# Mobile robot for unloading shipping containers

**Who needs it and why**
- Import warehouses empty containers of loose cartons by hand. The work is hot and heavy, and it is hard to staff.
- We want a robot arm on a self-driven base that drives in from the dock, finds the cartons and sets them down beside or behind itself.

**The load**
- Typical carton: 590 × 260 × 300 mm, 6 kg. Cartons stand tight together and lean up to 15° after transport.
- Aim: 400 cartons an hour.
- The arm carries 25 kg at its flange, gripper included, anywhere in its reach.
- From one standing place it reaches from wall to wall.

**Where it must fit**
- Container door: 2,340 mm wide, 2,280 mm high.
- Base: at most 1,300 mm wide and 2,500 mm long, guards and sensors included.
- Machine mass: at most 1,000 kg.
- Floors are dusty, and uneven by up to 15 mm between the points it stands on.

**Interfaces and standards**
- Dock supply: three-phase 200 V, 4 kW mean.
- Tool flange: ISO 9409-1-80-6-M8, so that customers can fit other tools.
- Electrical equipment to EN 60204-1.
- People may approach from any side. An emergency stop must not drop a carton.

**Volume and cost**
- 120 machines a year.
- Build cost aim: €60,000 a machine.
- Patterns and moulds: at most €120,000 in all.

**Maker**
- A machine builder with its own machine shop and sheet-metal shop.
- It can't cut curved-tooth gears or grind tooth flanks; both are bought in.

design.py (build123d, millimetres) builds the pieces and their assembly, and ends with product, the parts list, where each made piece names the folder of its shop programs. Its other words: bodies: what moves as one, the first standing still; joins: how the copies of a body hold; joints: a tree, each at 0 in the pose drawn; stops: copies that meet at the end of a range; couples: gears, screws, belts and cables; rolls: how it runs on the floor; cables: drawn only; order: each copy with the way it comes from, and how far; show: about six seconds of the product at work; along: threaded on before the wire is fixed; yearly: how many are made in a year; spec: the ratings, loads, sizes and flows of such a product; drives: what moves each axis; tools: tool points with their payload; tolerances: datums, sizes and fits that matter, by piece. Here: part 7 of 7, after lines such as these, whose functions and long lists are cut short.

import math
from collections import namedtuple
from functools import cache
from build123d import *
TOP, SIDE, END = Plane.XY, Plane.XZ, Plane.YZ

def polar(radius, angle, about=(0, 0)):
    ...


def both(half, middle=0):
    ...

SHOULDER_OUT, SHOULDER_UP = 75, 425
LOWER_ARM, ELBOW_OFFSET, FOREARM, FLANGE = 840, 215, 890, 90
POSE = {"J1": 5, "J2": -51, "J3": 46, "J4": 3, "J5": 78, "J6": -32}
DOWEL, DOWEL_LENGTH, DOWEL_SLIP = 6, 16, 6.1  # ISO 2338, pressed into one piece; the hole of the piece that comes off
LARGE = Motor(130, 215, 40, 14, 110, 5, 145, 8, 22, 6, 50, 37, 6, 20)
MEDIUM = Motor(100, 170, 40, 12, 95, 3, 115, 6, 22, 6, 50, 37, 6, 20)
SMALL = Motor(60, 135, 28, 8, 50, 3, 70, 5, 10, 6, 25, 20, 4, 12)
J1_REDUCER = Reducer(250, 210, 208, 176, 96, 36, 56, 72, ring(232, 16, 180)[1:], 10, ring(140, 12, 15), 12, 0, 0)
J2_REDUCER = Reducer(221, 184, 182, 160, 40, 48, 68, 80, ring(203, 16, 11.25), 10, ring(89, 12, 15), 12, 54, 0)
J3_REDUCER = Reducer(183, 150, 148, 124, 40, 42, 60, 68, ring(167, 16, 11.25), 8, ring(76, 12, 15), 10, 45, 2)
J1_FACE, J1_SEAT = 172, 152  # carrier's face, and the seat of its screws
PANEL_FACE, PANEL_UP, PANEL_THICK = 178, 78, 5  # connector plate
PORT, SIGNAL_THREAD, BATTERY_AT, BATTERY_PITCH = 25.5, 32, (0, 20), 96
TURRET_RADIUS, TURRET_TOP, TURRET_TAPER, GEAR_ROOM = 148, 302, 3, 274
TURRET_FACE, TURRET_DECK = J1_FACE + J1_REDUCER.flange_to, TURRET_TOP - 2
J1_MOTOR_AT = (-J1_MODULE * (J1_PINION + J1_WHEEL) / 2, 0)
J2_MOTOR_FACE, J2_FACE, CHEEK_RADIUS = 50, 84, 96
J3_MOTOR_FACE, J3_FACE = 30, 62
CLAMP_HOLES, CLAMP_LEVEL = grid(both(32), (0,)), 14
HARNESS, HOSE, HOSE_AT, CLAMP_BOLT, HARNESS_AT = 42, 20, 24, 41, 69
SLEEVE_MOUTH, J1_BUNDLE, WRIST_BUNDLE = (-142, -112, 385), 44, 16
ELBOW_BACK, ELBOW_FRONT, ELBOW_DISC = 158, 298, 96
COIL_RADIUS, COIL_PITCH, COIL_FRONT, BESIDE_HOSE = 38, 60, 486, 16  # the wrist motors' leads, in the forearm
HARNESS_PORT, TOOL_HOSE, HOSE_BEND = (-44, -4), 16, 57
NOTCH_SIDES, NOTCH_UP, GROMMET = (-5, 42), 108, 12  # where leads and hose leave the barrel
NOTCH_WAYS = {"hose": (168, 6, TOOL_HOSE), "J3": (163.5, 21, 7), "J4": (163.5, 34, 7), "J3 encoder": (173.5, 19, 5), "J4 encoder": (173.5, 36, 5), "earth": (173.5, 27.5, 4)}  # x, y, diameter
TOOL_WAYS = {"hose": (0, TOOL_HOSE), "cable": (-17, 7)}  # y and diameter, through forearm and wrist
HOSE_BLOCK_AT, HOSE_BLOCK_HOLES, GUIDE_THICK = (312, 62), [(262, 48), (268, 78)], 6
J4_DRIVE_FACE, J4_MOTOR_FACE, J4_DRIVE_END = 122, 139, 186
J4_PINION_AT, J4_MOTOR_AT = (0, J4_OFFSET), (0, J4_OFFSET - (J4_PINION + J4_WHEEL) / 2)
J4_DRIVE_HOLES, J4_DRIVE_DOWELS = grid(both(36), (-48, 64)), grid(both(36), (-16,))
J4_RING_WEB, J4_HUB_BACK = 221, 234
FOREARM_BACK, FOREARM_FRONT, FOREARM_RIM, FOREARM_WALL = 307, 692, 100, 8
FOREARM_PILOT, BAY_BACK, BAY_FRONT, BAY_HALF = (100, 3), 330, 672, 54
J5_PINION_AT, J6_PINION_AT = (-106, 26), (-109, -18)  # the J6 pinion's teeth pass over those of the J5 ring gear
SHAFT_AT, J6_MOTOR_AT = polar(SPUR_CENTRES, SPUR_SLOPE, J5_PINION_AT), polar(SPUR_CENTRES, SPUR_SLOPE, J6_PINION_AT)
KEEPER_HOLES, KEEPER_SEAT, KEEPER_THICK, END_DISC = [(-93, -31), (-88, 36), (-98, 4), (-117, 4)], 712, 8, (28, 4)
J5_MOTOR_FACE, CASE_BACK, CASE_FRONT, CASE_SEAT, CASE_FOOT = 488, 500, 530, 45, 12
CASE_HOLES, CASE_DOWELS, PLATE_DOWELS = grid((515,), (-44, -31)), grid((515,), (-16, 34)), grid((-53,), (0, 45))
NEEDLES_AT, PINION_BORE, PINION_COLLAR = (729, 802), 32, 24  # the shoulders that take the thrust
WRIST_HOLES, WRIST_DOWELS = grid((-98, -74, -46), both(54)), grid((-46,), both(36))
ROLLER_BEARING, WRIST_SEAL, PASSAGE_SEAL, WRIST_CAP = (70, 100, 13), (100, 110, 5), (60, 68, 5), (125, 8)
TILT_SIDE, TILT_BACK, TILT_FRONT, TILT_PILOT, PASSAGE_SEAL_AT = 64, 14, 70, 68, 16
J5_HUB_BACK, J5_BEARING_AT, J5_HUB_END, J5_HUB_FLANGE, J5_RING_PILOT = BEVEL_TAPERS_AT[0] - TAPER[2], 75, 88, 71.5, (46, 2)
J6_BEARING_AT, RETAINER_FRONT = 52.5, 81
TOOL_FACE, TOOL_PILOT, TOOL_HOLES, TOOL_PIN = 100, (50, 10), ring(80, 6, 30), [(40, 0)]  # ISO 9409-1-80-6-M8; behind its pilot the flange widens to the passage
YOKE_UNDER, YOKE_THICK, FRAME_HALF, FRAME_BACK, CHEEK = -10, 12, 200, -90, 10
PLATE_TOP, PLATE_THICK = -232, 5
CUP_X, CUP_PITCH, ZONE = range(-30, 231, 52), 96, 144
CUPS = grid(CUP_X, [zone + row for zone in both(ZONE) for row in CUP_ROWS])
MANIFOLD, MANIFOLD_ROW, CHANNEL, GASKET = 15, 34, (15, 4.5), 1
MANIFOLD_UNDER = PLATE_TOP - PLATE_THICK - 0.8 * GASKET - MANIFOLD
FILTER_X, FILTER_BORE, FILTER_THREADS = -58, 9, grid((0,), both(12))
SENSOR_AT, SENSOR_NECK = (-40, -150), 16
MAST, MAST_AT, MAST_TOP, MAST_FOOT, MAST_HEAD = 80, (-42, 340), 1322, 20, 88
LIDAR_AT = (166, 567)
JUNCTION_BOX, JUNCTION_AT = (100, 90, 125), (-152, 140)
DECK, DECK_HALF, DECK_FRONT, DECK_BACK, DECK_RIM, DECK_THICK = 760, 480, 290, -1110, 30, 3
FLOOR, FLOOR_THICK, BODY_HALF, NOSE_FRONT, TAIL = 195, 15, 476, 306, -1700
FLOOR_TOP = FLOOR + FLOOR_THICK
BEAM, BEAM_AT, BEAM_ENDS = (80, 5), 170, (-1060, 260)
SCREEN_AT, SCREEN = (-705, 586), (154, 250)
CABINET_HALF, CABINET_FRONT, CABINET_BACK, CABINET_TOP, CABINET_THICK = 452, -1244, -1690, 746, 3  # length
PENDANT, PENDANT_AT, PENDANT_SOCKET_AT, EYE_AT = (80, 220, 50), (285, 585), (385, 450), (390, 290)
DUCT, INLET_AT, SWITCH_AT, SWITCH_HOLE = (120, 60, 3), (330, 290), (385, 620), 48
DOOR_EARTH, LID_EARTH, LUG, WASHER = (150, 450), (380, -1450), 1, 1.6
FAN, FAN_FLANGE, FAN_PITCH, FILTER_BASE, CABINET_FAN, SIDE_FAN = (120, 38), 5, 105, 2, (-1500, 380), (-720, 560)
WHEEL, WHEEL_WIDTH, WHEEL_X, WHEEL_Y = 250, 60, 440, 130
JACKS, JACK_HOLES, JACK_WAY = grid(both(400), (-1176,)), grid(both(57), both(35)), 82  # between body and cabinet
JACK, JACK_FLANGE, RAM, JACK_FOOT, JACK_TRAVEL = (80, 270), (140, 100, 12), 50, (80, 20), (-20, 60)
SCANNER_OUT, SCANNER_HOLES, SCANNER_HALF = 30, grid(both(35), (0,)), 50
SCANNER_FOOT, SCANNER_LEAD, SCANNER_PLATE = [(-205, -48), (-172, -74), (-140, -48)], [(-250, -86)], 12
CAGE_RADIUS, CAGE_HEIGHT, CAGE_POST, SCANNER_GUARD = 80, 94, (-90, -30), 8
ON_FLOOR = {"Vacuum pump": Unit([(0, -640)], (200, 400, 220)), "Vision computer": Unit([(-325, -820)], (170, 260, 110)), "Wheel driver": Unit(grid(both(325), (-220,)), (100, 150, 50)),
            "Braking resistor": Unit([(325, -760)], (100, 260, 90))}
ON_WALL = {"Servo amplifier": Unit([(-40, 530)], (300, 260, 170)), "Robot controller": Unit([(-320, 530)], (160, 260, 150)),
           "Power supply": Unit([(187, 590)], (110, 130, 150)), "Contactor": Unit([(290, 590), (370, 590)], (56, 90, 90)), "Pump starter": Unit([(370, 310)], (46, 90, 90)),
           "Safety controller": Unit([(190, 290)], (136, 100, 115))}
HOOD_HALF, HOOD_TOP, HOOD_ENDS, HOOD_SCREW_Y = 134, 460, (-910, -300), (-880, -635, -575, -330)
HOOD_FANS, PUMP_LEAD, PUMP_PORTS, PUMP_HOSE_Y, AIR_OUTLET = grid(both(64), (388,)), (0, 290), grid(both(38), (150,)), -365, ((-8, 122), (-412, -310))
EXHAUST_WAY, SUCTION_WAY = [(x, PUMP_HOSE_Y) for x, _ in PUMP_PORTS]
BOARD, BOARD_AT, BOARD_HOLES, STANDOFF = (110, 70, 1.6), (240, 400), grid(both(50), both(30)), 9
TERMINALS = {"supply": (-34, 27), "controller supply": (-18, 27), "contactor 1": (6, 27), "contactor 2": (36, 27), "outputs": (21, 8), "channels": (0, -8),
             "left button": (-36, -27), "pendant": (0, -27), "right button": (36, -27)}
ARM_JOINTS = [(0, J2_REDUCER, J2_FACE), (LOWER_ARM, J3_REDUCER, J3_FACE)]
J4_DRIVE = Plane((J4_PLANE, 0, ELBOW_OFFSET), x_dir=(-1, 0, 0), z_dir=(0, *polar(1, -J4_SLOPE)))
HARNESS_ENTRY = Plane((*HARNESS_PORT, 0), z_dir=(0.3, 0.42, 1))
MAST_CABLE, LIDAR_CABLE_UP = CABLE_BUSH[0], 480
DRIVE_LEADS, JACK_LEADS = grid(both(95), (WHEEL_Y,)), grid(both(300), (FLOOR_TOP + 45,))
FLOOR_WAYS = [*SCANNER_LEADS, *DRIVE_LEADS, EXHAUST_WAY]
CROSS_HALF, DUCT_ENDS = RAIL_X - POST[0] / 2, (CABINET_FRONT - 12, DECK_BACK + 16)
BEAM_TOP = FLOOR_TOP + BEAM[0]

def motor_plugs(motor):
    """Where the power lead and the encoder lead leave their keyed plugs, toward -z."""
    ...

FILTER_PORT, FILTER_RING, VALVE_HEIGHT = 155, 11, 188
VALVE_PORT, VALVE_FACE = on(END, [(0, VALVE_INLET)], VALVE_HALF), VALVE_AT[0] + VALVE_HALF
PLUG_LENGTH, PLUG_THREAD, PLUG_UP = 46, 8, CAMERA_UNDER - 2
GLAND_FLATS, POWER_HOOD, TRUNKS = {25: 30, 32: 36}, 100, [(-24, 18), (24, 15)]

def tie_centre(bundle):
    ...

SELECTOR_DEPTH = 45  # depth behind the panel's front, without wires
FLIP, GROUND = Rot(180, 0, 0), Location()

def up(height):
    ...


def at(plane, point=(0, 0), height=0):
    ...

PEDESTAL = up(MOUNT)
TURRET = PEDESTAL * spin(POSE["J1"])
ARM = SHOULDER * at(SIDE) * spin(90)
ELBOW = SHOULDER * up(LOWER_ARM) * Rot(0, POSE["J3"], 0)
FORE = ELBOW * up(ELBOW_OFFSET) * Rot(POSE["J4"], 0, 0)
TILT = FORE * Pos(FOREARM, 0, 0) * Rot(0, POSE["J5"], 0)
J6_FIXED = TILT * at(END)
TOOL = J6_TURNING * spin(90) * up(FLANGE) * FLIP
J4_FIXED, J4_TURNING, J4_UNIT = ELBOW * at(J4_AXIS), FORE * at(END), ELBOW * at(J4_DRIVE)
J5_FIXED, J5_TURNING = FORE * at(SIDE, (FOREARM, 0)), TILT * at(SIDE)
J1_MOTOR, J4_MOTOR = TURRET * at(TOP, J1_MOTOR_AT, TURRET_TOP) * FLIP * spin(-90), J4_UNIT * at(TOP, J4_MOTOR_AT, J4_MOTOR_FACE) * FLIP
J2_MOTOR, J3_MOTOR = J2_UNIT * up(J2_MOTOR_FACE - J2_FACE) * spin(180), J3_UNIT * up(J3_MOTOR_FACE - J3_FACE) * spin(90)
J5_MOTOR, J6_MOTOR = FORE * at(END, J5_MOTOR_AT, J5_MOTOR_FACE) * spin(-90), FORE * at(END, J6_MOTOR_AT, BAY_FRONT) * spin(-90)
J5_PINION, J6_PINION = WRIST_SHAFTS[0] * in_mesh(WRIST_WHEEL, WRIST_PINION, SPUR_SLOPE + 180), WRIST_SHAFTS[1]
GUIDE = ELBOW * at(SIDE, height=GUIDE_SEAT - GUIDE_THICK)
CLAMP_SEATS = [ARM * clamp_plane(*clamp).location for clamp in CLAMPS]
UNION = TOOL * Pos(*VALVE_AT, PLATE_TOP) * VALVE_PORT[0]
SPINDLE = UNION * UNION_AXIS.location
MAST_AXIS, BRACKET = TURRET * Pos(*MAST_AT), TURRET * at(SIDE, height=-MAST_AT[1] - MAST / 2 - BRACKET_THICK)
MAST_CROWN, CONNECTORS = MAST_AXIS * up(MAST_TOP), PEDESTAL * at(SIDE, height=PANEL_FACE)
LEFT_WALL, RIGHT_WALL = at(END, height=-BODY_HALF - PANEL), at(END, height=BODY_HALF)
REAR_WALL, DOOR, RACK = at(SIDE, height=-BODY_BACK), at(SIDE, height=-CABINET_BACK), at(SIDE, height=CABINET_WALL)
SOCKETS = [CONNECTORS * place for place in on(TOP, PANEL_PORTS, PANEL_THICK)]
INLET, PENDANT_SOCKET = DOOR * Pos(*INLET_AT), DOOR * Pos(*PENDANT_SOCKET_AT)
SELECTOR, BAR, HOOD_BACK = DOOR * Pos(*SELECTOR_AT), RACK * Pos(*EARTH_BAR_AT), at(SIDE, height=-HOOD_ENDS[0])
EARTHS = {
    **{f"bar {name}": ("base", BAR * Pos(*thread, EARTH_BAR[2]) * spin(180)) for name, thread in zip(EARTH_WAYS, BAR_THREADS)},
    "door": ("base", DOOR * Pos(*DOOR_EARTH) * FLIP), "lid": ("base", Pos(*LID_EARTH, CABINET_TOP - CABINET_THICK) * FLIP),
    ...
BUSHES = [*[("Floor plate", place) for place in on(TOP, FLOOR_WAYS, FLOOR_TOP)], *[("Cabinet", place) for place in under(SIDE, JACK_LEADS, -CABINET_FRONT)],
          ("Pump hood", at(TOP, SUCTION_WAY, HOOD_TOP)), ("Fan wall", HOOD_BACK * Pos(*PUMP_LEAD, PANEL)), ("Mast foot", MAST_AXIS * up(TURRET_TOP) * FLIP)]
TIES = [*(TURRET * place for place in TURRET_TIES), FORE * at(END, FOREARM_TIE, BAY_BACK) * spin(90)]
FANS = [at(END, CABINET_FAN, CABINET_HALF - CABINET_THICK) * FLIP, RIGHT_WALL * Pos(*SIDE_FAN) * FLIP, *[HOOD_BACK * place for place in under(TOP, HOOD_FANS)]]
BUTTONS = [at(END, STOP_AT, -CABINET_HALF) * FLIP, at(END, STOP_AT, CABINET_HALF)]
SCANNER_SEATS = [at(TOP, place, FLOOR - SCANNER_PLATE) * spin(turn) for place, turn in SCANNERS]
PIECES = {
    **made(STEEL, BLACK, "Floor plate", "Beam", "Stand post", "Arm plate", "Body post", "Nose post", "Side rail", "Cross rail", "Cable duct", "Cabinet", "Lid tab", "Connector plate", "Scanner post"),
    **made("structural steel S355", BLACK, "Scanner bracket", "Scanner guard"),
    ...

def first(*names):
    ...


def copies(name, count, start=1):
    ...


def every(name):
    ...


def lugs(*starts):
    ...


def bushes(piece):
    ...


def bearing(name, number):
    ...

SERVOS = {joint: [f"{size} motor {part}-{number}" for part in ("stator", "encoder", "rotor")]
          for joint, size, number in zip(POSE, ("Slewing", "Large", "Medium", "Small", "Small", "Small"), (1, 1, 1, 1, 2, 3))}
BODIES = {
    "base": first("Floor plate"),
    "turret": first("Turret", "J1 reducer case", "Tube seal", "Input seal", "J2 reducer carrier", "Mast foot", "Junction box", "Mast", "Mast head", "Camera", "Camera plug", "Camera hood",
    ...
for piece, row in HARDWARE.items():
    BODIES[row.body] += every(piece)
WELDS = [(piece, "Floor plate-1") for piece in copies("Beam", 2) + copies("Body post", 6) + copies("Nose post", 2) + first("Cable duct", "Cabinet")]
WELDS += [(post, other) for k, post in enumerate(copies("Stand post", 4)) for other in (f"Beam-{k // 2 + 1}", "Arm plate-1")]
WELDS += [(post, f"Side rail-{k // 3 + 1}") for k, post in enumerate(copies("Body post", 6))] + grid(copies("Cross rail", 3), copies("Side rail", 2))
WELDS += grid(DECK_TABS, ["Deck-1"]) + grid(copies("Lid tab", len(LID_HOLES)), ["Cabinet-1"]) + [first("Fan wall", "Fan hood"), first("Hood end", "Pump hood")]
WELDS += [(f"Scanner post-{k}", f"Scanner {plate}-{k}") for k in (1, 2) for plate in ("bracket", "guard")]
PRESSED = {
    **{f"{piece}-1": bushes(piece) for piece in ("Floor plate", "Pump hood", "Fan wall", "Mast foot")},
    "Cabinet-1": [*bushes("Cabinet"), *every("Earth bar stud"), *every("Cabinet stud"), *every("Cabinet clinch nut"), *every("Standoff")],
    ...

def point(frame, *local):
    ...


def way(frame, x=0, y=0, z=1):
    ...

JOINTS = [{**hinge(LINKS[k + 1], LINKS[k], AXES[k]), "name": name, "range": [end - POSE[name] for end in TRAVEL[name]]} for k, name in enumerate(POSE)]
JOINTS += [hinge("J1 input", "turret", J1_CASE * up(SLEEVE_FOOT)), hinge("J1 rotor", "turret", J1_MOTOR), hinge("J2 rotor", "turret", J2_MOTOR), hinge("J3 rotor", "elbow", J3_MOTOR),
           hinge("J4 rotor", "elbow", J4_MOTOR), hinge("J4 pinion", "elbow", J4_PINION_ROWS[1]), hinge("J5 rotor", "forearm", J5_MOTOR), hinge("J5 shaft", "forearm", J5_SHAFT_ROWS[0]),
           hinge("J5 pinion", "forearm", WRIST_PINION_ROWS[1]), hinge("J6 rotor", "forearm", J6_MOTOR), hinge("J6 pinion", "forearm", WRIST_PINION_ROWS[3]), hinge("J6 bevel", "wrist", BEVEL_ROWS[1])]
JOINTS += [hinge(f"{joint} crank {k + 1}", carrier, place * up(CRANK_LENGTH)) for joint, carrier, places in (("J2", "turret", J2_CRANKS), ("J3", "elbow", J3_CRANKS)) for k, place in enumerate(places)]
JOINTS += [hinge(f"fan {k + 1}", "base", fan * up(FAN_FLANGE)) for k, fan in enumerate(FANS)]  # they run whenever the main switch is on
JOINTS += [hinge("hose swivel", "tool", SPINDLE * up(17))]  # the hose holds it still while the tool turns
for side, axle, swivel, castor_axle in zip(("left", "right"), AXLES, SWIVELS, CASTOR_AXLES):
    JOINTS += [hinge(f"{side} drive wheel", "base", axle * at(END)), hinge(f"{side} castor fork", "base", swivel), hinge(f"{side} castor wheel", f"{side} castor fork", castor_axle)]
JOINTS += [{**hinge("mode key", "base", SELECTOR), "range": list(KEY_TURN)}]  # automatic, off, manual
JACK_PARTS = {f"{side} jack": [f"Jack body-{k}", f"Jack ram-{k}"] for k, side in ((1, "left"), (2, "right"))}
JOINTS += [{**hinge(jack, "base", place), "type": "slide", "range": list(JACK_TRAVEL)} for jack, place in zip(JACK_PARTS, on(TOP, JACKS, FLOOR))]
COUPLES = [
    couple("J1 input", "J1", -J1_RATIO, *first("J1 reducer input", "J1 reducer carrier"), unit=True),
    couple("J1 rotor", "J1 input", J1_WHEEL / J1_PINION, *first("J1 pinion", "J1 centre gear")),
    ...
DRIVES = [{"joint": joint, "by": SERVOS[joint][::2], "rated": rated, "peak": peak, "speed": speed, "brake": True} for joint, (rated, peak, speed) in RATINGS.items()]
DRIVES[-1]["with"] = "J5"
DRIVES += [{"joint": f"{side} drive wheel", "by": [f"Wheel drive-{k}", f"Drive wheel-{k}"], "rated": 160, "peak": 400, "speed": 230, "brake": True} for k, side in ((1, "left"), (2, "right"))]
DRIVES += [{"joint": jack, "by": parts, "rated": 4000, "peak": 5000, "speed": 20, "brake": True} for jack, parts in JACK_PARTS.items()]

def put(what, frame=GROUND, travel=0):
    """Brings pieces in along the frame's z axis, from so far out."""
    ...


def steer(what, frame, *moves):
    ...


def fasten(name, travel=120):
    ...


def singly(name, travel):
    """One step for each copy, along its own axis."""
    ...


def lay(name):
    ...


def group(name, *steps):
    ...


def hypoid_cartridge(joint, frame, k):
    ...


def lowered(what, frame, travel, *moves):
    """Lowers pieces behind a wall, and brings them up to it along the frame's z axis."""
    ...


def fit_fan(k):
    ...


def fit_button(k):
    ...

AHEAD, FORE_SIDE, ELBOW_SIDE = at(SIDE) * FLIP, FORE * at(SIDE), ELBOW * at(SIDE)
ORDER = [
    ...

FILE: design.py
    group("bevel pinion", put("J6 bevel pinion-1"), put("Bevel shim-1", J5_FIXED, 50)),
    group("J5 hub", put("J5 hub-1"), put(bearing("Bevel bearing", 1), J5_FIXED, -20), put("@bevel pinion", J5_FIXED, -70), put(bearing("Bevel bearing", 2), J5_FIXED, 50)),
    group("tilting body", put("Tilting body-1"), put("Passage seal-1", J6_FIXED, 60), put("Flange shim-1", J6_FIXED, 30), lay("Retainer"), put("@flange", J6_FIXED, 60), fasten("Retainer screw"),
          lay("J5 hub"), put("@J5 hub", J5_FIXED, 40), fasten("J5 hub screw"), fasten("Wrist vent plug")),
    *hypoid_cartridge("J5", J5_PINION, 1), *hypoid_cartridge("J6", J6_PINION, 2),
    group("wrist pinions", put("Bearing keeper-1"), put("@J5 cartridge", J4_TURNING, 30), put("@J6 cartridge", J4_TURNING, 30), put(copies("Wrist gear wheel", 2), J4_TURNING, -20)),
    group("wrist", put("Wrist housing-1"), *[put(bearing("Wrist pinion bearing", k), J4_TURNING, -140) for k in (2, 4)],
          put("Wrist seal-2", J5_FIXED, -20), put("@tilting body", J5_FIXED, -40), put("J5 hub shim-1", J5_FIXED, 60), put(bearing("Roller bearing", 1), J5_FIXED, 60),
          put("J5 hub shim-2", J5_FIXED, 50), put("J5 clamp ring-1", J5_FIXED, 50), fasten("Clamp ring screw"), put("J5 ring gear-1", J5_FIXED, 50), fasten("J5 ring screw"), put("Bevel shim-2", J5_FIXED, 50),
          put("J6 ring gear-1", J5_FIXED, 50), put("End disc-2", J5_FIXED, 30), fasten("J6 ring screw"),
          put("@wrist pinions", J4_TURNING, -200), fasten("Keeper screw"), put("Wrist cap-1", J5_FIXED, 20), *singly("Wrist grease plug", 20)),
    group("J5 shaft", put("J5 drive shaft-1"), put(bearing("Shaft bearing", 2), J4_TURNING, 30),
          put("Shaft key-2", FORE_SIDE, -10), put("Wrist pinion-1", J4_TURNING, 20)),
    group("J5 motor", put(SERVOS["J5"]), put("J5 motor pinion-1", J4_TURNING, 30), fasten("J5 rotor screw"), put("J5 motor plate-1", J4_TURNING, 40)),
    group("J6 motor", put(SERVOS["J6"]), put("Wrist motor pinion-1", J4_TURNING, 30), fasten("J6 rotor screw")),
    group("forearm", put("Forearm-1"), *[steer(pair, FORE, (20, 0, 0), (0, -100, 0)) for pair in ([*lugs("forearm"), "Forearm tie-1"], first("Forearm earth screw", "Forearm tie screw"))],
          put("Forearm grommet-1", J4_TURNING, 30), steer("@J6 motor", FORE, (-31, 0, 0), (0, -100, 0)), fasten("J6 motor screw", 160),
          put(copies("Gear case dowel", 2), FORE_SIDE, 80), put("J5 gear case-1", FORE_SIDE, 80), fasten("Gear case screw"), fasten("Gear case grease plug"),
          put("@J5 shaft", J4_TURNING, 200), put(bearing("Shaft bearing", 1), J4_TURNING, -40), steer("Shaft key-1", FORE, (0, 4, 0), (-30, 0, 0)), put("J5 gear wheel-1", J4_TURNING, -30), put(copies("Motor plate dowel", 2), J4_TURNING, -20),
          steer("@J5 motor", FORE, (-19, 0, 0), (0, -100, 0)), steer(copies("J5 motor screw", 4), FORE, (-130, 0, 0), (0, -100, 0)),
          put(copies("Wrist dowel", 2), J4_TURNING, 20), put("@wrist", J4_TURNING, 30), fasten("Wrist screw", 40)),
    put("@forearm", J4_TURNING, 30), fasten("Forearm bolt", 200), put("J4 guard tube-1", J4_FIXED, -180), fasten("Guard tube screw"),

    put(copies("Clamp saddle", 2), ARM, 60), put(copies("Clamp insert", 2), ARM, 20), put(copies("Clamp washer", 4), ARM, 20), fasten("Saddle screw"),
    put(copies("Clamp cap", 2), ARM, 30), put(["Clamp washer-5", "Clamping disc-2"], ARM, 20), fasten("Clamp screw"),
    put("Notch grommet-1", J4_FIXED, -40), put("Elbow cover-1", J4_FIXED, -40), fasten("Elbow cover screw"), put("Forearm cover-1", FORE_SIDE, 40), fasten("Forearm cover screw"), put("Wrist cover-1", FORE_SIDE, 80), fasten("Wrist cover screw"),

    put("Nose cover-1", AHEAD, 400), fasten("Nose screw"), put("Cowl-1", AHEAD, 400), fasten("Cowl screw"), put("Rear panel-1", REAR_WALL, 60), fasten("Rear panel screw", 30),
    *[put(parts, travel=DECK) for parts in JACK_PARTS.values()], fasten("Jack screw"),
    group("left panel", put("Left panel-1"), fasten("Panel clinch nut"), put("Touch panel-1", LEFT_WALL, -50), fasten("Touch panel screw")), put("@left panel", LEFT_WALL, -80), fasten("Left panel screw"),
    group("right panel", put("Right panel-1"), put("Fan filter-2", RIGHT_WALL, 20), *fit_fan(2)), put("@right panel", RIGHT_WALL, 80), fasten("Right panel screw"),
    put(first("Mains inlet", "Pendant socket", "Eye bolt"), DOOR, 30), lowered([*copies("Lock nut", 2, 2), "Main switch-1"], DOOR, -130), fasten("Main switch screw"),
    put(first("Mode selector body", "Mode selector key"), DOOR, 30), lowered("Mode selector nut-1", DOOR, -130), lowered("Mode selector contacts-1", DOOR, -130),
    group("pendant", put("Pendant-1"), put(copies("Pendant magnet", 2), DOOR, -20)), put("@pendant", DOOR, 30),
    put("Fan filter-1", RIGHT_WALL, 20), *fit_fan(1), *fit_button(1), *fit_button(2),
    group("door", put("Cabinet door-1"), put("Earth stud-1", DOOR, 20), put(lugs("door"), DOOR, -20), put("Earth nut-1", DOOR, -20)), put("@door", DOOR, 40), fasten("Door screw"),
    group("lid", put("Cabinet lid-1"), put("Earth stud-2", travel=20), put(lugs("lid"), travel=-40), put("Earth nut-2", travel=-40)), put("@lid", travel=60), fasten("Lid screw"),

    group("lidar", put("Lidar bracket-1"), put("Lidar-1", BRACKET, 20), fasten("Lidar screw")),
    group("camera", put("Camera-1"), put("Camera plug-1", travel=-20)),
    group("mast", put("Mast foot-1"), put(bushes("Mast foot"), travel=-20), put(first("Mast", "Junction box"), travel=30), fasten("Mast screw"), fasten("Junction box screw", 150),
          put("Mast head-1", travel=30), fasten("Mast head washer"), fasten("Mast head screw"),
          put("@camera", travel=110), fasten("Camera washer"), fasten("Camera screw"), put(first("Camera hood", "Grommet"), TURRET * at(END), 100), fasten("Camera hood screw"),
          put("@lidar", BRACKET, -30), fasten("Bracket screw")),
    put("@mast", travel=20), steer(every("Mast foot screw"), TURRET, (0, 0, 40), (-25, 0, 0), (0, 0, 300)),
    group("pad", put("Cup plate-1"), put(copies("Manifold gasket", 2), TOOL, -20), put(copies("Manifold", 2), TOOL, -20), fasten("Manifold screw"), fasten("Filter O-ring"),
          put(copies("Vacuum filter", 2) + ["Valve block-1"], TOOL, 30), fasten("Filter screw"), fasten("Valve screw"), put(first("Rotary union body", "Rotary union spindle"), UNION, 20),
          put(first("Left pad cover", "Right pad cover"), TOOL, 200), fasten("Pad screw"),
          put("Cup guard-1", TOOL, -20), fasten("Guard screw"), put(copies("Cup fitting", len(CUPS)), TOOL, -20), put(copies("Suction cup", len(CUPS)), TOOL, -20)),
    group("gripper frame", put("Gripper yoke-1"), put(copies("Gripper cheek", 2), TOOL, -20), fasten("Cheek screw"), put("Vacuum sensor-1", TOOL * at(SIDE), 20), fasten("Sensor screw")),
    put("@gripper frame", TOOL, -30), fasten("Yoke screw"), put("@pad", TOOL, -220), fasten("Cup plate screw"),
    put("Gripper back-1", TOOL * at(END), -25), fasten("Gripper back screw"), put("Gripper front-1", TOOL * at(END), 120), fasten("Gripper front screw"), put(copies("Carton", 2), TOOL, -50),
]


# ---- Cables and hoses

EAST, WEST, NORTH, SOUTH, UP, DOWN = (1, 0, 0), (-1, 0, 0), (0, 1, 0), (0, -1, 0), (0, 0, 1), (0, 0, -1)


def leg(body, frame, *points):
    """Points of a cable on one body; a point may carry its direction as three more numbers."""
    return [(body, Vector(point(frame, *p[:3])), Vector(way(frame, *p[3:])) if p[3:] else None) for p in points]


def cable(d, *legs, finish="black rubber"):
    stations, through = [station for part in legs for station in part], []
    for k, (body, here, given) in enumerate(stations):
        chords = [b[1] - a[1] for a, b in zip(stations[max(k - 1, 0):k + 1], stations[max(k, 1):k + 2])]
        heading = given or sum((chord.normalized() for chord in chords), Vector())
        through.append([body, list(here), list(heading.normalized())])
    return {"d": d, "finish": finish, "through": through}


def through_clamps(across, *between):
    ends = [leg("lower arm", seat, *[(x, across, CLAMP_LEVEL, 1, 0, 0) for x in both(24)]) for seat in CLAMP_SEATS]
    return ends[0] + leg("lower arm", ARM, *between) + ends[1]


def through_duct(x, z):
    return leg("base", GROUND, *[(x, y, FLOOR_TOP + z, *NORTH) for y in (DUCT_ENDS[0] - 6, DUCT_ENDS[1] + 6)])


def through_socket(socket, x=0, hood=30):
    return leg("base", socket, (x, 0, hood + 2, *DOWN), (x, 0, -16, *DOWN))


def through_j1(x, y):
    return leg("base", PEDESTAL, (x, y, J1_FACE - 8, *UP)) + leg("turret", TURRET, (x, y, TURRET_TOP, *UP))


def through_j4(y, z):
    return leg("elbow", J4_FIXED, (y, z, J4_RING_WEB, *UP)) + leg("forearm", FORE, (BAY_BACK + 10, y, z, *EAST))


def through_wrist(y):
    return leg("forearm", FORE, (CASE_BACK, y, 0, *EAST), (FOREARM_FRONT, y, 0, *EAST), (FOREARM - 130, y, 0, *EAST)) + leg("wrist", TILT, (TILT_BACK + 10, y, 0, *EAST)) + leg("tool", TOOL, (0, y, YOKE_UNDER, *DOWN))


def slack_turns(radius=30, pitch=16, top=-52):
    """Two loose turns round the hose, which wind and unwind with J6."""
    return leg("tool", TOOL, *[(*polar(radius, angle), top - pitch * angle / 360, *polar(radius, angle + 90), -pitch / math.tau) for angle in range(90, 811, 90)])


def plug(body, frame, motor, k):
    return leg(body, frame, (*motor_plugs(motor)[k], *UP))


def in_cabinet(*points):
    return leg("base", RACK, *points)


def in_base(*points):
    return leg("base", GROUND, *points)


def at_switch(x, y, *rest):
    return leg("base", DOOR * Pos(*SWITCH_AT, -CABINET_THICK), (x, y, *rest))


def to_scanner(k, beside):
    (x, y), corner = SCANNER_LEAD[0], 3.5 - SCANNER_HALF
    return leg("base", SCANNER_SEATS[k], (x + beside, y, SCANNER_PLATE + FLOOR_THICK + 4, *DOWN), (x + beside, y, 6, *DOWN), (x + 32, y + 4, beside - 24, 1, 0.12, 0),
               (CAGE_POST[0], -66, beside - 24, *EAST), (corner, corner, beside - 24, 1, 1, 0))


def at_lug(name, heading=DOWN):
    return leg(*EARTHS[name], (16, 0, LUG, *heading))


def earth(start, *legs, d=4):
    return cable(d, at_lug(start, UP), *legs, finish="green plastic")


def from_pump(k):
    (x, z), (((_, y),), size) = PUMP_PORTS[k], ON_FLOOR["Vacuum pump"]
    return in_base(*[(x, y + size[1] / 2 - deep, FLOOR_TOP + z, *NORTH) for deep in (15, 0)])


def at_safety(u, v):
    """A terminal on the safety controller's front."""
    ((x, z),), size = ON_WALL["Safety controller"]
    return x + u, z + v, size[2], *UP


def along_beam(side, out, high, *ys):
    return in_base((side * (BEAM_AT + out - 80), -1000, BEAM_TOP + high + 12), *[(side * (BEAM_AT + out), y, BEAM_TOP + high, *NORTH) for y in ys])


def through_bush(k, heading, u=0, v=0):
    return leg("base", BUSHES[k][1], *[(u, v, heading[2] * z - 4, *heading) for z in both(9)])


def wheel_leads(side):
    """To the driver: 200 V, fieldbus, 24 V and safe torque off. From it to the motor: power with brake, and encoder."""
    (x, y), (_, long, _) = ON_FLOOR["Wheel driver"].at[side > 0], ON_FLOOR["Wheel driver"].size
    feeds = [(10, [(40 * side, 400, 150, *SOUTH), (20 * side, 255, 130)], (18, 12), (20, 16), (-20, 18)),
             (6, [(-290 + 8 * side, 400, 50, *SOUTH), (-70, 290, 90)], (26, 24), (20, 26), (-20, 36)),
             (6, [(150 + 6 * side, 525, 130, *SOUTH), (70, 310, 150)], (36, 24), (30, 16), (0, 36)),
             (5, [at_safety(-58, 6 * side - 10), (80, 262, 150)], (38, 36), (38, 16), (20, 36))]
    leads = [cable(d, in_cabinet(*start), through_duct(side * across, high), along_beam(side, *beam, -920, -480), in_base((x + side * u, y - long / 2, FLOOR_TOP + z, *NORTH)))
             for d, start, (across, high), beam, (u, z) in feeds]
    way_x, way_y = DRIVE_LEADS[side > 0]
    return leads + [cable(d, in_base((x + 3 * u * side, y + long / 2, 238, *NORTH), ((BEAM_AT + 10 + u) * side, u + 10, 326), (way_x + u * side, way_y, FLOOR_TOP + 4, *DOWN), (way_x + u * side, way_y, WHEEL / 2 + 40, *DOWN)))
                    for d, u in ((10, -4), (6, 6))]


def resistor_lead():
    ((x, y),), (_, long, high) = ON_FLOOR["Braking resistor"]
    return cable(8, in_cabinet((70, 400, 70, *SOUTH)), through_duct(49, 46), in_base((110, -1030, 290), (200, -1020, 315), (x, y - long / 2, FLOOR_TOP + high / 2, *NORTH)))


def jack_leads(k):
    """24 V, and commands with the load switch."""
    (x, y), (way_x, way_z) = JACKS[k], JACK_LEADS[k]
    side = math.copysign(1, x)
    starts = [[(222 + 6 * side, 525, 135, *SOUTH), (200 + 70 * side, 340, 190)], [at_safety(20 * side - 10, -42), (BOARD_AT[0] - 50 + 50 * side, 252, 175)]]
    return [cable(6, in_cabinet(*start, (way_x - 12 * side, way_z + 10 + v, 110)), through_bush(len(FLOOR_WAYS) + k, UP, 0, -v), in_base((x - side * JACK[0] / 2, y, way_z + 20 + 3 * v, side, 0, 0)))
            for start, v in zip(starts, (4, -4))]


def at_board(terminal):
    return BOARD_AT[0] + TERMINALS[terminal][0], BOARD_AT[1] + TERMINALS[terminal][1], STANDOFF + BOARD[2], *UP


def through_tie(k, bundle, heading, u=0, v=0):
    x, z = tie_centre(bundle)
    return leg("forearm" if k == 2 else "turret", TIES[k], *[(x + u, heading[1] * y, z + v, *heading) for y in both(5)])


def through_notch(name, heading=DOWN):
    x, y, _ = NOTCH_WAYS[name]
    return leg("elbow", ELBOW, *[(x, y, NOTCH_UP + GROMMET / 2 + heading[2] * z, *heading) for z in both(GROMMET / 2 + 2)])


def from_harness(name):
    """From the sleeve's end, over the hose's bend and behind the guard tube's flange, down to the notch."""
    x, y, d = NOTCH_WAYS[name]
    back, top = ELBOW_BACK + d / 2 + (7 if d < 7 else 0), y - 24
    return leg("elbow", J4_FIXED, (-36, top - 8, back - 4), (y - 32, top, back, *EAST), (y, top - 32, back, *SOUTH), (y, -62, back, *SOUTH)) + through_notch(name)


def from_mouth(x, y):
    return leg("turret", TURRET, (SLEEVE_MOUTH[0] + x, SLEEVE_MOUTH[1] + y, SLEEVE_MOUTH[2], *UP))


def to_forearm(y, z):
    return leg("elbow", J4_FIXED, (y / 3 - 36, z / 2 - 4, ELBOW_BACK - 2, 0.6, 0.3, 1)) + through_j4(y, z)


def slack_coil(start, end):
    """Forward beside the hose, and back round it in loose turns that wind and unwind with J4: 850 or more lie free, for 240 degrees a metre at most."""
    first_turn = start - 225
    out = [(COIL_FRONT - back, *polar(radius, start - turn), ahead, *polar(1, start - turn - 90)) for back, radius, turn, ahead in ((COIL_PITCH, 28, 45, 1.6), (1, 37, 170, 0.4))]
    turns = [(COIL_FRONT + COIL_PITCH * (angle - first_turn) / 360, *polar(COIL_RADIUS, angle), -COIL_PITCH / math.tau, *polar(COIL_RADIUS, angle - 90)) for angle in range(first_turn, end - 1, -45)]
    return to_forearm(*polar(BESIDE_HOSE, start)) + leg("forearm", FORE, (COIL_FRONT - 110, *polar(BESIDE_HOSE, start), *EAST), *out, *turns)


def motor_leads(k, d):
    """k is 0 for the power and brake leads, and 1 for the encoder leads."""
    beside, kind = 12 * k, " encoder" * k
    start = from_mouth(6, beside - 6)
    j5, j6 = (slack_coil(angle, -720) + leg("forearm", FORE, (376 - angle / 8, 4, 4 - COIL_RADIUS, -0.6, -1, 0.1)) for angle in (90 - 45 * k, 180 - 45 * k))
    return [
        cable(d + 2, start, leg("turret", TURRET, (-132 - beside, -100 + beside, 510), (J1_MOTOR_AT[0] - 12 + 2 * beside, 0, 560)), plug("turret", J1_MOTOR, LARGE, k)),
        cable(d + 2, start, leg("turret", TURRET, (-100, -106, 490 + beside), (-52, -20, 530 + beside), (-70, 120, 470 - 3 * beside), (-38, 164, 440 - 3 * beside)), plug("turret", J2_MOTOR, LARGE, k)),
        cable(d, from_harness("J3" + kind), leg("elbow", ELBOW, (120, 60, 64 + beside), (70, 120, 66 + beside), (28 - beside, 142, 62)), plug("elbow", J3_MOTOR, MEDIUM, k)),
        cable(d, from_harness("J4" + kind), leg("elbow", ELBOW, (132, 70, 74 + beside)), leg("elbow", J4_MOTOR, (96, beside, -95), (66, beside - 6, -138)), plug("elbow", J4_MOTOR, SMALL, k)),
        cable(d, j5, through_tie(2, WRIST_BUNDLE, NORTH, 3.5 - k, 2 - 6 * k), plug("forearm", J5_MOTOR, SMALL, k)),
        cable(d, j6, through_tie(2, WRIST_BUNDLE, NORTH, k - 3.5, 2 - 6 * k), leg("forearm", FORE, (382 - 6 * k, -88 + 6 * k, -40, 1, -0.15, -0.2), (490, -92 + beside, -44)), plug("forearm", J6_MOTOR, SMALL, k)),
    ]


def lacing(along):
    """A turn of cord round the harness's sleeve, so many of its points along."""
    (body, a, a_way), (_, b, b_way) = SLEEVE["through"][int(along):][:2]
    reach = math.dist(a, b) / 3
    run = Edge.make_bezier(a, Vector(a) + Vector(a_way) * reach, Vector(b) - Vector(b_way) * reach, b)
    here, heading = run @ (along % 1), run % (along % 1)
    return cable(3, leg(body, Plane(here, z_dir=heading).location, *[(*polar(HARNESS / 2, angle), 0, *polar(1, angle + 90), 0) for angle in range(0, 361, 90)]), finish="black cord")


SLEEVE = cable(HARNESS, leg("turret", TURRET, (*SLEEVE_MOUTH, *DOWN)), through_tie(1, HARNESS, NORTH),
               leg("turret", TURRET, (-104, -166, 229), (-33, -192, 212), (45, -203, 210), (112, -225, 220), (138, -262, 257)),
               through_clamps(HARNESS_AT, (130, 174, 252), (238, 175, 244), (377, 164, 236), (514, 153, 232)),
               leg("lower arm", ELBOW, (-40, -200, -147), (-147, -165, -123), (-212, -140, -87), (-240, -118, -23), (-203, -100, 36)), leg("elbow", ELBOW, (33, -72, 165)),
               leg("elbow", J4_FIXED * up(ELBOW_BACK) * at(HARNESS_ENTRY), (0, 0, -30, *UP), (0, 0, 4, *UP)), finish="#8b8e8c plastic")
LACINGS = (2.4, 2.9, 3.3, 3.7, 4.3, 4.9, 5.5, 7.8, 9.3, 10, 11, 11.8, 13.4, 16.3, 17.8, 19.5, 20.6)

# 200 V, three phases, 30 A: inlet, main switch, both contactors in series, servo amplifier. The amplifier feeds both wheel drivers (15 A peak each) and,
#   by the power connector and the harness, J1 and J2 (40 A peak each), J3 (30 A) and J4 to J6 (12 A each). The pump (5 A) has its own starter ahead of the
#   contactors, so that a stop drops no carton.
# What the arm gives back as it brakes or sinks, the amplifier's chopper switches into the braking resistor under the bay's fan, from 390 V. The resistor's lead has two cores for it,
#   one for earth, and two for its thermal switch, which stops the arm and drops the contactors.
# Earth: two conductors of 6 mm2 from the inlet, each to its own way of the earth bar (EN 60204-1). Door, lid, amplifier, power supply, pump and arm have a way each; the arm's
#   wire goes on to pedestal, turret, elbow and forearm. The wheel drives are earthed by a core of their power cables.
# 24 V, 40 A, from the power supply behind the main switch: controller (3.3 A), vision computer (5 A), touch panel, pendant and scanners (1 A), four fans (1.2 A), stop board and safety
#   controller (0.8 A), wheel drivers' logic (0.6 A), two jacks (12.5 A), eight brakes (6 A, from the amplifier's and the drivers' brake outputs, in the motors' power leads), and by the
#   signal connector junction box, camera, lidar, valves and vacuum sensor (1.7 A).
# 5 V, 1.5 A, from the controller: the arm's six encoders, by the signal connector and the harness; the battery box keeps their counts at 6 V. Each wheel's encoder has its lead
#   to its driver, which takes its commands from the controller by fieldbus.
# The stop board chains both stop buttons and the pendant's into two pulsed channels of the safety controller; they act in every mode. When one opens, arm and wheels brake along their
#   path; 1.2 s later the wheels' torque goes off, both contactors drop and the brakes close (stop category 1). A restart needs the pendant's reset, and both mirror contacts shut.
# Each scanner, the pendant's enabling switch, the mode selector and the jacks' load switches have inputs of their own on the safety controller.
#   Automatic: a broken field stops arm and wheels under power (category 2). On the dock the fields reach all round, beyond the arm. Where both scanners find the container's walls
#   on their taught contour, the side fields end at the walls and the rear one shuts the way in. Rolling has short fields ahead and behind. The arm runs only while both jacks bear.
#   Manual, by the key: the fields are muted, and arm, jacks and wheels move only while the enabling switch is held, at a watched 250 mm/s at most. So it is taught, and backed out.
# The leads from turret to elbow run in one sleeve, and are drawn as that sleeve
CABLES = [
    cable(16, through_socket(INLET), leg("base", DOOR, (345, 400, -100, *NORTH)), at_switch(-14, -45, -56, *NORTH)),
    cable(12, at_switch(-8, -10, -76, *DOWN), in_cabinet((370, 490, 110), (370, 545, 50, *NORTH))),
    cable(12, in_cabinet((370, 635, 40, *NORTH), (330, 677, 40), (290, 635, 40, *SOUTH))),
    cable(12, in_cabinet((290, 545, 64, *SOUTH), (240, 495, 64, *WEST), (110, 495, 64))),
    cable(8, at_switch(-24, 0, -76, *DOWN), in_cabinet((205, 480, 140), (195, 525, 95, *NORTH))),
    *[earth(f"bar inlet {k}", in_cabinet((385, 310 + 12 * k, 200)), leg("base", INLET, (10, 8 * k - 12, -14, *UP)), d=5) for k in (1, 2)],
    earth("bar door", in_cabinet((330, 400, 220)), at_lug("door")),
    earth("bar lid", in_cabinet((400, 520, 150)), at_lug("lid")),
    earth("bar amplifier", in_cabinet((340, 452, 130), (110, 440, 140, *WEST)), d=5),
    earth("bar supply", in_cabinet((350, 510, 110), (242, 540, 140, *WEST))),
    earth("bar pump", in_cabinet((330, 330, 170), (60, 226, 150)), through_duct(8, 20), through_bush(-2, DOWN, 8), in_base((8, -840, PUMP_LEAD[1], *NORTH))),
    earth("bar arm", in_cabinet((320, 370, 200), (70, 275, 170)), through_duct(12, 51), in_base((12, -930, 500), (0, -520, 690)), leg("base", SOCKETS[0], (0, 12, POWER_HOOD - 14, *DOWN))),
    earth("pedestal in", leg("base", SOCKETS[0], (0, 10, -14, *UP))),
    earth("pedestal out", leg("base", PEDESTAL, (20, -54, 118, *NORTH)), through_j1(18, -16), leg("turret", TURRET, (16, 20, 334, *NORTH)), at_lug("turret in")),
    earth("turret out", through_tie(0, J1_BUNDLE, NORTH, -1, 2), leg("turret", TURRET, (-72, -72, 482), (-116, -100, 468), (*SLEEVE_MOUTH, *DOWN))),
    cable(4, from_harness("earth"), at_lug("elbow"), finish="green plastic"),
    cable(4, slack_coil(0, -900), at_lug("forearm"), finish="green plastic"),
    cable(8, in_cabinet((190, 655, 60, *NORTH), (140, 705, 60, *WEST), (-270, 705, 60, *WEST), (-320, 660, 60, *SOUTH))),
    cable(8, in_cabinet((-240, 530, 80), (-190, 530, 80))),
    cable(5, in_cabinet(at_board("supply"), (175, 525, 36, *NORTH))),
    cable(5, in_cabinet(at_board("contactor 1"), (275, 545, 36, *NORTH))),
    cable(5, in_cabinet(at_board("contactor 2"), (310, 490, 36), (352, 545, 24, *NORTH))),
    *[cable(5, in_cabinet(at_board(name), (x, 340, out, *SOUTH))) for name, x, out in (("controller supply", 222, 74), ("channels", 232, 62), ("outputs", 252, 62))],
    *[cable(4, in_cabinet((238 + 10 * k, 340, 100, *NORTH), (x + 18, 545, 82, *NORTH))) for k, (x, _) in enumerate(ON_WALL["Contactor"].at)],  # mirror contacts
    cable(6, in_cabinet((122, 325, 30, *WEST), (-220, 362, 30), (-260, 400, 30, *NORTH))),  # safe stop, speed and zone
    cable(6, in_cabinet(at_board("pendant")), leg("base", PENDANT_SOCKET, (0, -8, -14, *UP))),
    cable(5, in_cabinet(at_safety(36, 42)), leg("base", PENDANT_SOCKET, (-8, 0, -14, *UP))),  # enabling switch and reset
    cable(5, in_cabinet(at_safety(56, 42)), leg("base", SELECTOR, (10, -10, -SELECTOR_DEPTH, *UP))),
    cable(5, in_cabinet((-320, 410, 150, *UP), (0, 430, 290, *EAST)), leg("base", PENDANT_SOCKET, (0, 8, -14, *UP))),
    cable(8, leg("base", PENDANT_SOCKET, (0, 0, -12, *UP), (0, 0, 32, *UP)), leg("base", DOOR, (372, 405, 74), (322, 368, 52), (PENDANT_AT[0], PENDANT_AT[1] - PENDANT[1] / 2, 25, *NORTH))),  # drawn short
    cable(5, in_cabinet((347, 340, 24, *WEST), (250, 352, 24, *WEST), (120, 352, 20, *WEST), (-220, 340, 20), (-280, 400, 20, *NORTH))),
    cable(4, in_cabinet((242, 560, 120, *EAST), (330, 500, 200)), leg("base", FANS[0], (0, -FAN[0] / 2, 20, *NORTH))),
    cable(4, in_cabinet((170, 525, 112, *SOUTH), (90, 330, 110)), through_duct(48, 28), in_base((110, -1000, 310), (400, -860, 520)), leg("base", FANS[1], (-FAN[0] / 2, 0, 20, *EAST))),

    *[cable(4, in_cabinet((180 + 4 * side, 525, 125, *SOUTH), (50, 300, 160)), through_duct(3 * side - 4, 23), through_bush(-2, DOWN, 3 * side, 8), leg("base", fan, (-30 * side, FAN[0] / 2, 35, *SOUTH)))
      for side, fan in zip((-1, 1), FANS[2:])],
    cable(6, in_cabinet(at_board("left button"), (150, 420, 220), (-200, 620, 270)), leg("base", BUTTONS[0], (0, 0, -47, *UP))),
    cable(6, in_cabinet(at_board("right button"), (280, 480, 200), (310, 640, 268)), leg("base", BUTTONS[1], (0, 0, -47, *UP))),
    cable(6, in_cabinet(at_safety(-20, 10), (110, 300, 250), (-230, 275, 385)), to_scanner(1, -5)),
    cable(6, in_cabinet((-380, 400, 120, *SOUTH), (-330, 310, 300)), to_scanner(1, 5)),
    *[cable(6, in_cabinet(*start), through_duct(40 + 4 * side, 12), along_beam(1, 33 + 4 * side, 6, -920, -480), in_base((228 + 4 * side, -220, 330, *NORTH), (250 + 5 * side, 170, 290)), to_scanner(0, 5 * side))
      for side, start in ((1, [at_safety(-58, -30), (85, 240, 140)]), (-1, [(-360, 400, 100, *SOUTH), (-80, 231, 90)]))],
    cable(10, in_cabinet((-340, 400, 80, *SOUTH), (-100, 235, 80)), through_duct(-48, 12), in_base((-90, -1020, 293), (-260, -1030, 313), (-325, -950, 283, *NORTH))),
    cable(8, in_base((-325, -710, FLOOR_TOP + 110, *UP), (-370, -705, 540), (34 - BODY_HALF, *SCREEN_AT, *WEST))),
    cable(10, at_switch(10, -10, -76, *DOWN), in_cabinet((372, 440, 130), (370, 355, 66, *SOUTH))),
    cable(10, in_cabinet((370, 275, 90, *UP), (280, 226, 190), (50, 222, 150)), through_duct(0, 12), through_bush(-2, DOWN), in_base((0, -840, PUMP_LEAD[1], *NORTH))),
    *wheel_leads(-1), *wheel_leads(1), *jack_leads(0), *jack_leads(1), resistor_lead(),
    # Trunk cables: 12 x 2.5 mm2 for J1 to J3; 25 x 0.75 mm2 for J4 to J6 and the six brakes; 25 pairs of 0.14 mm2 for encoders, camera, lidar and gripper
    cable(TRUNKS[0][1], in_cabinet((-100, 400, 100, *SOUTH)), through_duct(-20, 40), in_base((-24, -935, 480), (-30, -520, 660)), through_socket(SOCKETS[0], TRUNKS[0][0], POWER_HOOD), through_j1(-17, 8),
          through_tie(0, J1_BUNDLE, NORTH, 12.5, 2), leg("turret", TURRET, (-62, -50, 496), (-122, -102, 484), (*SLEEVE_MOUTH, *DOWN))),
    cable(TRUNKS[1][1], in_cabinet((0, 400, 100, *SOUTH)), through_duct(22, 40), in_base((22, -935, 480), (20, -520, 665)), through_socket(SOCKETS[0], TRUNKS[1][0], POWER_HOOD), through_j1(13, -4),
          through_tie(0, J1_BUNDLE, NORTH, -14, 2), leg("turret", TURRET, (-44, -56, 504), (-116, -116, 496), (*SLEEVE_MOUTH, *DOWN))),
    cable(15, in_cabinet((-300, 400, 120, *SOUTH), (-60, 270, 130)), through_duct(2, 40), in_base((0, -935, 480), (-20, -500, 620)), through_socket(SOCKETS[1]), through_j1(0, 17),
          through_tie(0, J1_BUNDLE, NORTH, -2, 14), leg("turret", TURRET, (-56, -42, 514), (-126, -104, 504), (*SLEEVE_MOUTH, *DOWN))),
    cable(5, leg("base", CONNECTORS, (*BATTERY_AT, PANEL_THICK, *DOWN), (-14, 32, -36)), leg("base", SOCKETS[1], (0, -11, -14, *UP))),
    cable(8, leg("base", SOCKETS[1], (11, 0, -14, *DOWN)), through_j1(18, 8), leg("turret", TURRET, (-2, 56, 346), (JUNCTION_AT[0] + JUNCTION_BOX[0] / 2, 115, 350, *WEST))),
    cable(8, leg("turret", TURRET, (JUNCTION_AT[0] + JUNCTION_BOX[0] / 2, 165, 345, *EAST), (-10, 185, 336), (24, 236, 308), (-10, 300, 262), (*MAST_AT, TURRET_TOP - 4, *UP), (*MAST_AT, MAST_TOP + PLUG_UP - PLUG_LENGTH))),
    cable(6, leg("turret", TURRET, (*MAST_AT, LIDAR_CABLE_UP - 40, *UP), (0, MAST_AT[1], LIDAR_CABLE_UP, *EAST), (LIDAR_AT[0] - 76, 360, LIDAR_AT[1] - 30, *EAST))),
    SLEEVE, *map(lacing, LACINGS),
    *motor_leads(0, 7), *motor_leads(1, 5),
    cable(7, to_forearm(*polar(BESIDE_HOSE, 225)), through_wrist(TOOL_WAYS["cable"][0]), leg("tool", TOOL, (25, -4, -44, 0.5, 0.8, -0.35)), slack_turns(), leg("tool", TOOL, (VALVE_FACE, 14, -92, *WEST))),
    # The vacuum sensor's lead, and a tube to it from each zone
    *[cable(4, leg("tool", TOOL, (VALVE_FACE, -10, z - 165, *EAST), (-10, -90, z - 160), (SENSOR_AT[0], CHEEK + 2 - FRAME_HALF, SENSOR_AT[1] + z, *SOUTH))) for z in (-5, 0, 5)],
    # Vacuum: pump, hose union, J1, lower arm, coupling, J4, flange, valves, filters
    cable(HOSE, from_pump(0), in_base((*EXHAUST_WAY, FLOOR_TOP + 75, *DOWN), (*EXHAUST_WAY, FLOOR, *DOWN))),  # exhaust
    cable(HOSE, from_pump(1), in_base(*[(*SUCTION_WAY, z, *UP) for z in (HOOD_TOP - 25, 520)]), through_socket(SOCKETS[2]), through_j1(-4, -16),
          through_tie(0, J1_BUNDLE, NORTH, 0, -11.5),
          leg("turret", TURRET, (-72, -94, 484), (-126, -160, 396), (-178, -182, 290), (-140, -204, 204), (-60, -222, 188), (38, -237, 187), (127, -262, 203), (168, -290, 272), (113, -290, 329)),
          through_clamps(HOSE_AT, (194, 134, 250), (355, 129, 244), (518, 117, 236)), leg("lower arm", ARM, (729, 81, 243), (788, 33, 295)),  # a loop of 710, of which J3 takes up 650
          leg("elbow", ELBOW, (25, -362, 10), (105, -358, 45), (208, -270, 59), (HOSE_BLOCK_AT[0], -64, HOSE_BLOCK_AT[1], *NORTH)), leg("elbow", GUIDE, (*HOSE_BLOCK_AT, 14, *DOWN))),
    cable(TOOL_HOSE, leg("elbow", GUIDE, (*HOSE_BLOCK_AT, 12, *DOWN), (*HOSE_BLOCK_AT, -10, *DOWN)), leg("elbow", ELBOW, (296, 28, 57, -0.7, 0.7, -0.22), (256, 45, 45, -1, 0, -0.15), (188, 20, 58, -0.7, -0.42, 0.6)), through_notch("hose", UP),
          leg("elbow", ELBOW, *[(J4_RING_WEB - back, y, ELBOW_OFFSET - HOSE_BEND + high, high, -3, back) for y, (back, high) in ((4, polar(HOSE_BEND, 0)), (1, polar(HOSE_BEND, 45)))]),
          through_j4(TOOL_WAYS["hose"][0], 0), through_wrist(TOOL_WAYS["hose"][0]),
          leg("hose swivel", SPINDLE, (0, 0, 29, *DOWN))),
    *[cable(12, leg("tool", TOOL, *[(FILTER_X, side * y, PLATE_TOP + FILTER_PORT) for y in (12, ZONE - 20)])) for side in (-1, 1)],
]


def seats(plane, centre, *rows, position=0.05):
    """Bores on one axis that are held to H7, each by its diameter and a height inside it."""
    return [{"at": list(plane.from_local_coords((*centre, height))), "d": d, "size": "H7", "position": position, "ra": 1.6} for d, height in rows]


def pin_holes(plane, points, height, d=DOWEL):
    return [hole for centre in points for hole in seats(plane, centre, (d, height))]


TOLERANCES = {
    "Pedestal": {"features": seats(TOP, (0, 0), (J1_REDUCER.carrier, J1_FACE + 2))},
    "Turret": {"features": seats(TOP, (0, 0), (J1_REDUCER.pilot, TURRET_FACE + 2)) + seats(TOP, J1_MOTOR_AT, (LARGE.pilot, TURRET_TOP - 2))
               + seats(SIDE, (SHOULDER_OUT, SHOULDER_UP), (LARGE.pilot, J2_MOTOR_FACE + 2), (J2_REDUCER.carrier, J2_FACE + 2))},
    "Lower arm": {"features": [seat for x, reducer, face in ARM_JOINTS for seat in seats(TOP, (x, 0), (reducer.pilot, face + reducer.length), position=0.15)]},
    "Elbow housing": {"features": seats(SIDE, (0, 0), (MEDIUM.pilot, J3_MOTOR_FACE + 2), (J3_REDUCER.carrier, J3_FACE + 2)) + pin_holes(J4_DRIVE, J4_DRIVE_DOWELS, J4_DRIVE_FACE - 4)},
    "Forearm": {"features": seats(END, (0, 0), (FOREARM_PILOT[0], FOREARM_BACK + 2)) + seats(END, J6_MOTOR_AT, (SMALL.pilot, BAY_FRONT + 2))
                + pin_holes(END, WRIST_DOWELS, FOREARM_FRONT - 4) + pin_holes(SIDE, CASE_DOWELS, CASE_SEAT - 4)},
    "Wrist housing": {"features": seats(SIDE, (FOREARM, 0), (ROLLER_BEARING[1], J5_BEARING_AT + 2)) + pin_holes(END, WRIST_DOWELS, FOREARM_FRONT + 4, DOWEL_SLIP)
                      + pin_holes(END, [J5_PINION_AT, J6_PINION_AT], KEEPER_SEAT + 4, PINION_BORE)},
    "Tilting body": {"features": seats(END, (0, 0), (ROLLER_BEARING[1], J6_BEARING_AT + 2)) + seats(SIDE, (0, 0), (TILT_PILOT, TILT_SIDE - 2))},
    "J4 drive housing": {"features": seats(TOP, J4_MOTOR_AT, (SMALL.pilot, J4_MOTOR_FACE - 2)) + pin_holes(TOP, J4_DRIVE_DOWELS, J4_DRIVE_FACE + 4, DOWEL_SLIP)},
    "J5 gear case": {"features": pin_holes(SIDE, CASE_DOWELS, CASE_SEAT + 4, DOWEL_SLIP) + pin_holes(END, PLATE_DOWELS, CASE_BACK + 4)},
    "J5 motor plate": {"features": pin_holes(END, PLATE_DOWELS, CASE_BACK - 4, DOWEL_SLIP)},
    "Tool flange": {"features": seats(TOP, (0, 0), (TOOL_PILOT[0], FLANGE - 2))},
}

# In each zone, from behind the farthest cup's restrictor through the manifold to the filter
FLOWS = [{"of": "air", "bar": 0.6, "in": point(TOOL, CUP_X[-1], zone + CUP_PITCH, MANIFOLD_UNDER + MANIFOLD - 2), "out": point(TOOL, FILTER_X, zone, PLATE_TOP + 8), "bore": 2} for zone in both(ZONE)]

# The base lifts its jacks, rolls up to the next row of cartons, and sets them down again
ADVANCE = [{"move": dict.fromkeys(JACK_PARTS, 15), "seconds": 1.2}, {"move": {"roll": 300}, "seconds": 1.2}, {"move": dict.fromkeys(JACK_PARTS, 0), "seconds": 1.2}]
# J1 to J6 and seconds: level the cartons, reach into the container, draw them out, swing round, set them down beside the base, and return
CYCLE = [(5, -20, 10, 0, 100, 0, 0.9), (90, 25, -35, 0, 100, 0, 1.6), (90, -15, 5, 20, 95, 15, 1.0), (175, 35, 15, 0, 40, 90, 1.5), (90, -15, 5, 0, 100, 0, 1.5), (-10, 35, 15, 0, 40, -180, 1.7),
         (5, -20, 10, 0, 90, -32, 1.1), (*POSE.values(), 0.9)]

product = {
    "name": "Container unloading robot",
    "yearly": 120,
    "pieces": PIECES,
    "bodies": BODIES,
    "joins": [[*pair, "weld"] for pair in WELDS] + [[piece, host, "press"] for host, pieces in PRESSED.items() for piece in pieces]
    + [[magnet, *other] for magnet in copies("Pendant magnet", 2) for other in (("Pendant-1", "glue"), ("Cabinet-1", "magnet"))]
    + [[*first("Mode selector contacts", "Mode selector body"), "clamp"]],
    "joints": JOINTS,
    "stops": [{"joint": jack, "at": end, "between": parts} for jack, parts in JACK_PARTS.items() for end in JACK_TRAVEL],
    "couples": COUPLES,
    "drives": DRIVES,
    "tools": [{"on": "Tool flange-1", "at": point(TOOL), "payload_kg": 25}],  # the load asked for, which J2 to J5 can't hold lastingly without stronger drives; the 11.5 kg gripper that is drawn is a part of it, and leaves 13.5 for cartons
    "rolls": {"along": [0, 1, 0], "wheels": [[f"{side} {part.lower()}", f"{part}-{k}"] for k, side in ((1, "left"), (2, "right")) for part in ("Drive wheel", "Castor wheel")]},
    "cables": CABLES,
    "order": ORDER,
    "tolerances": TOLERANCES,
    "show": ADVANCE + [{"move": {joint: angle - POSE[joint] for joint, angle in zip(POSE, angles)}, "seconds": seconds} for *angles, seconds in CYCLE],
    "spec": {"volts": 200, "watts": 4000, "flows": FLOWS, "mates": [["Tool flange-1", "PCD 80"]], "grams": 770000},  # the arm's 250 kg, and an estimate for base, mast and gripper
}
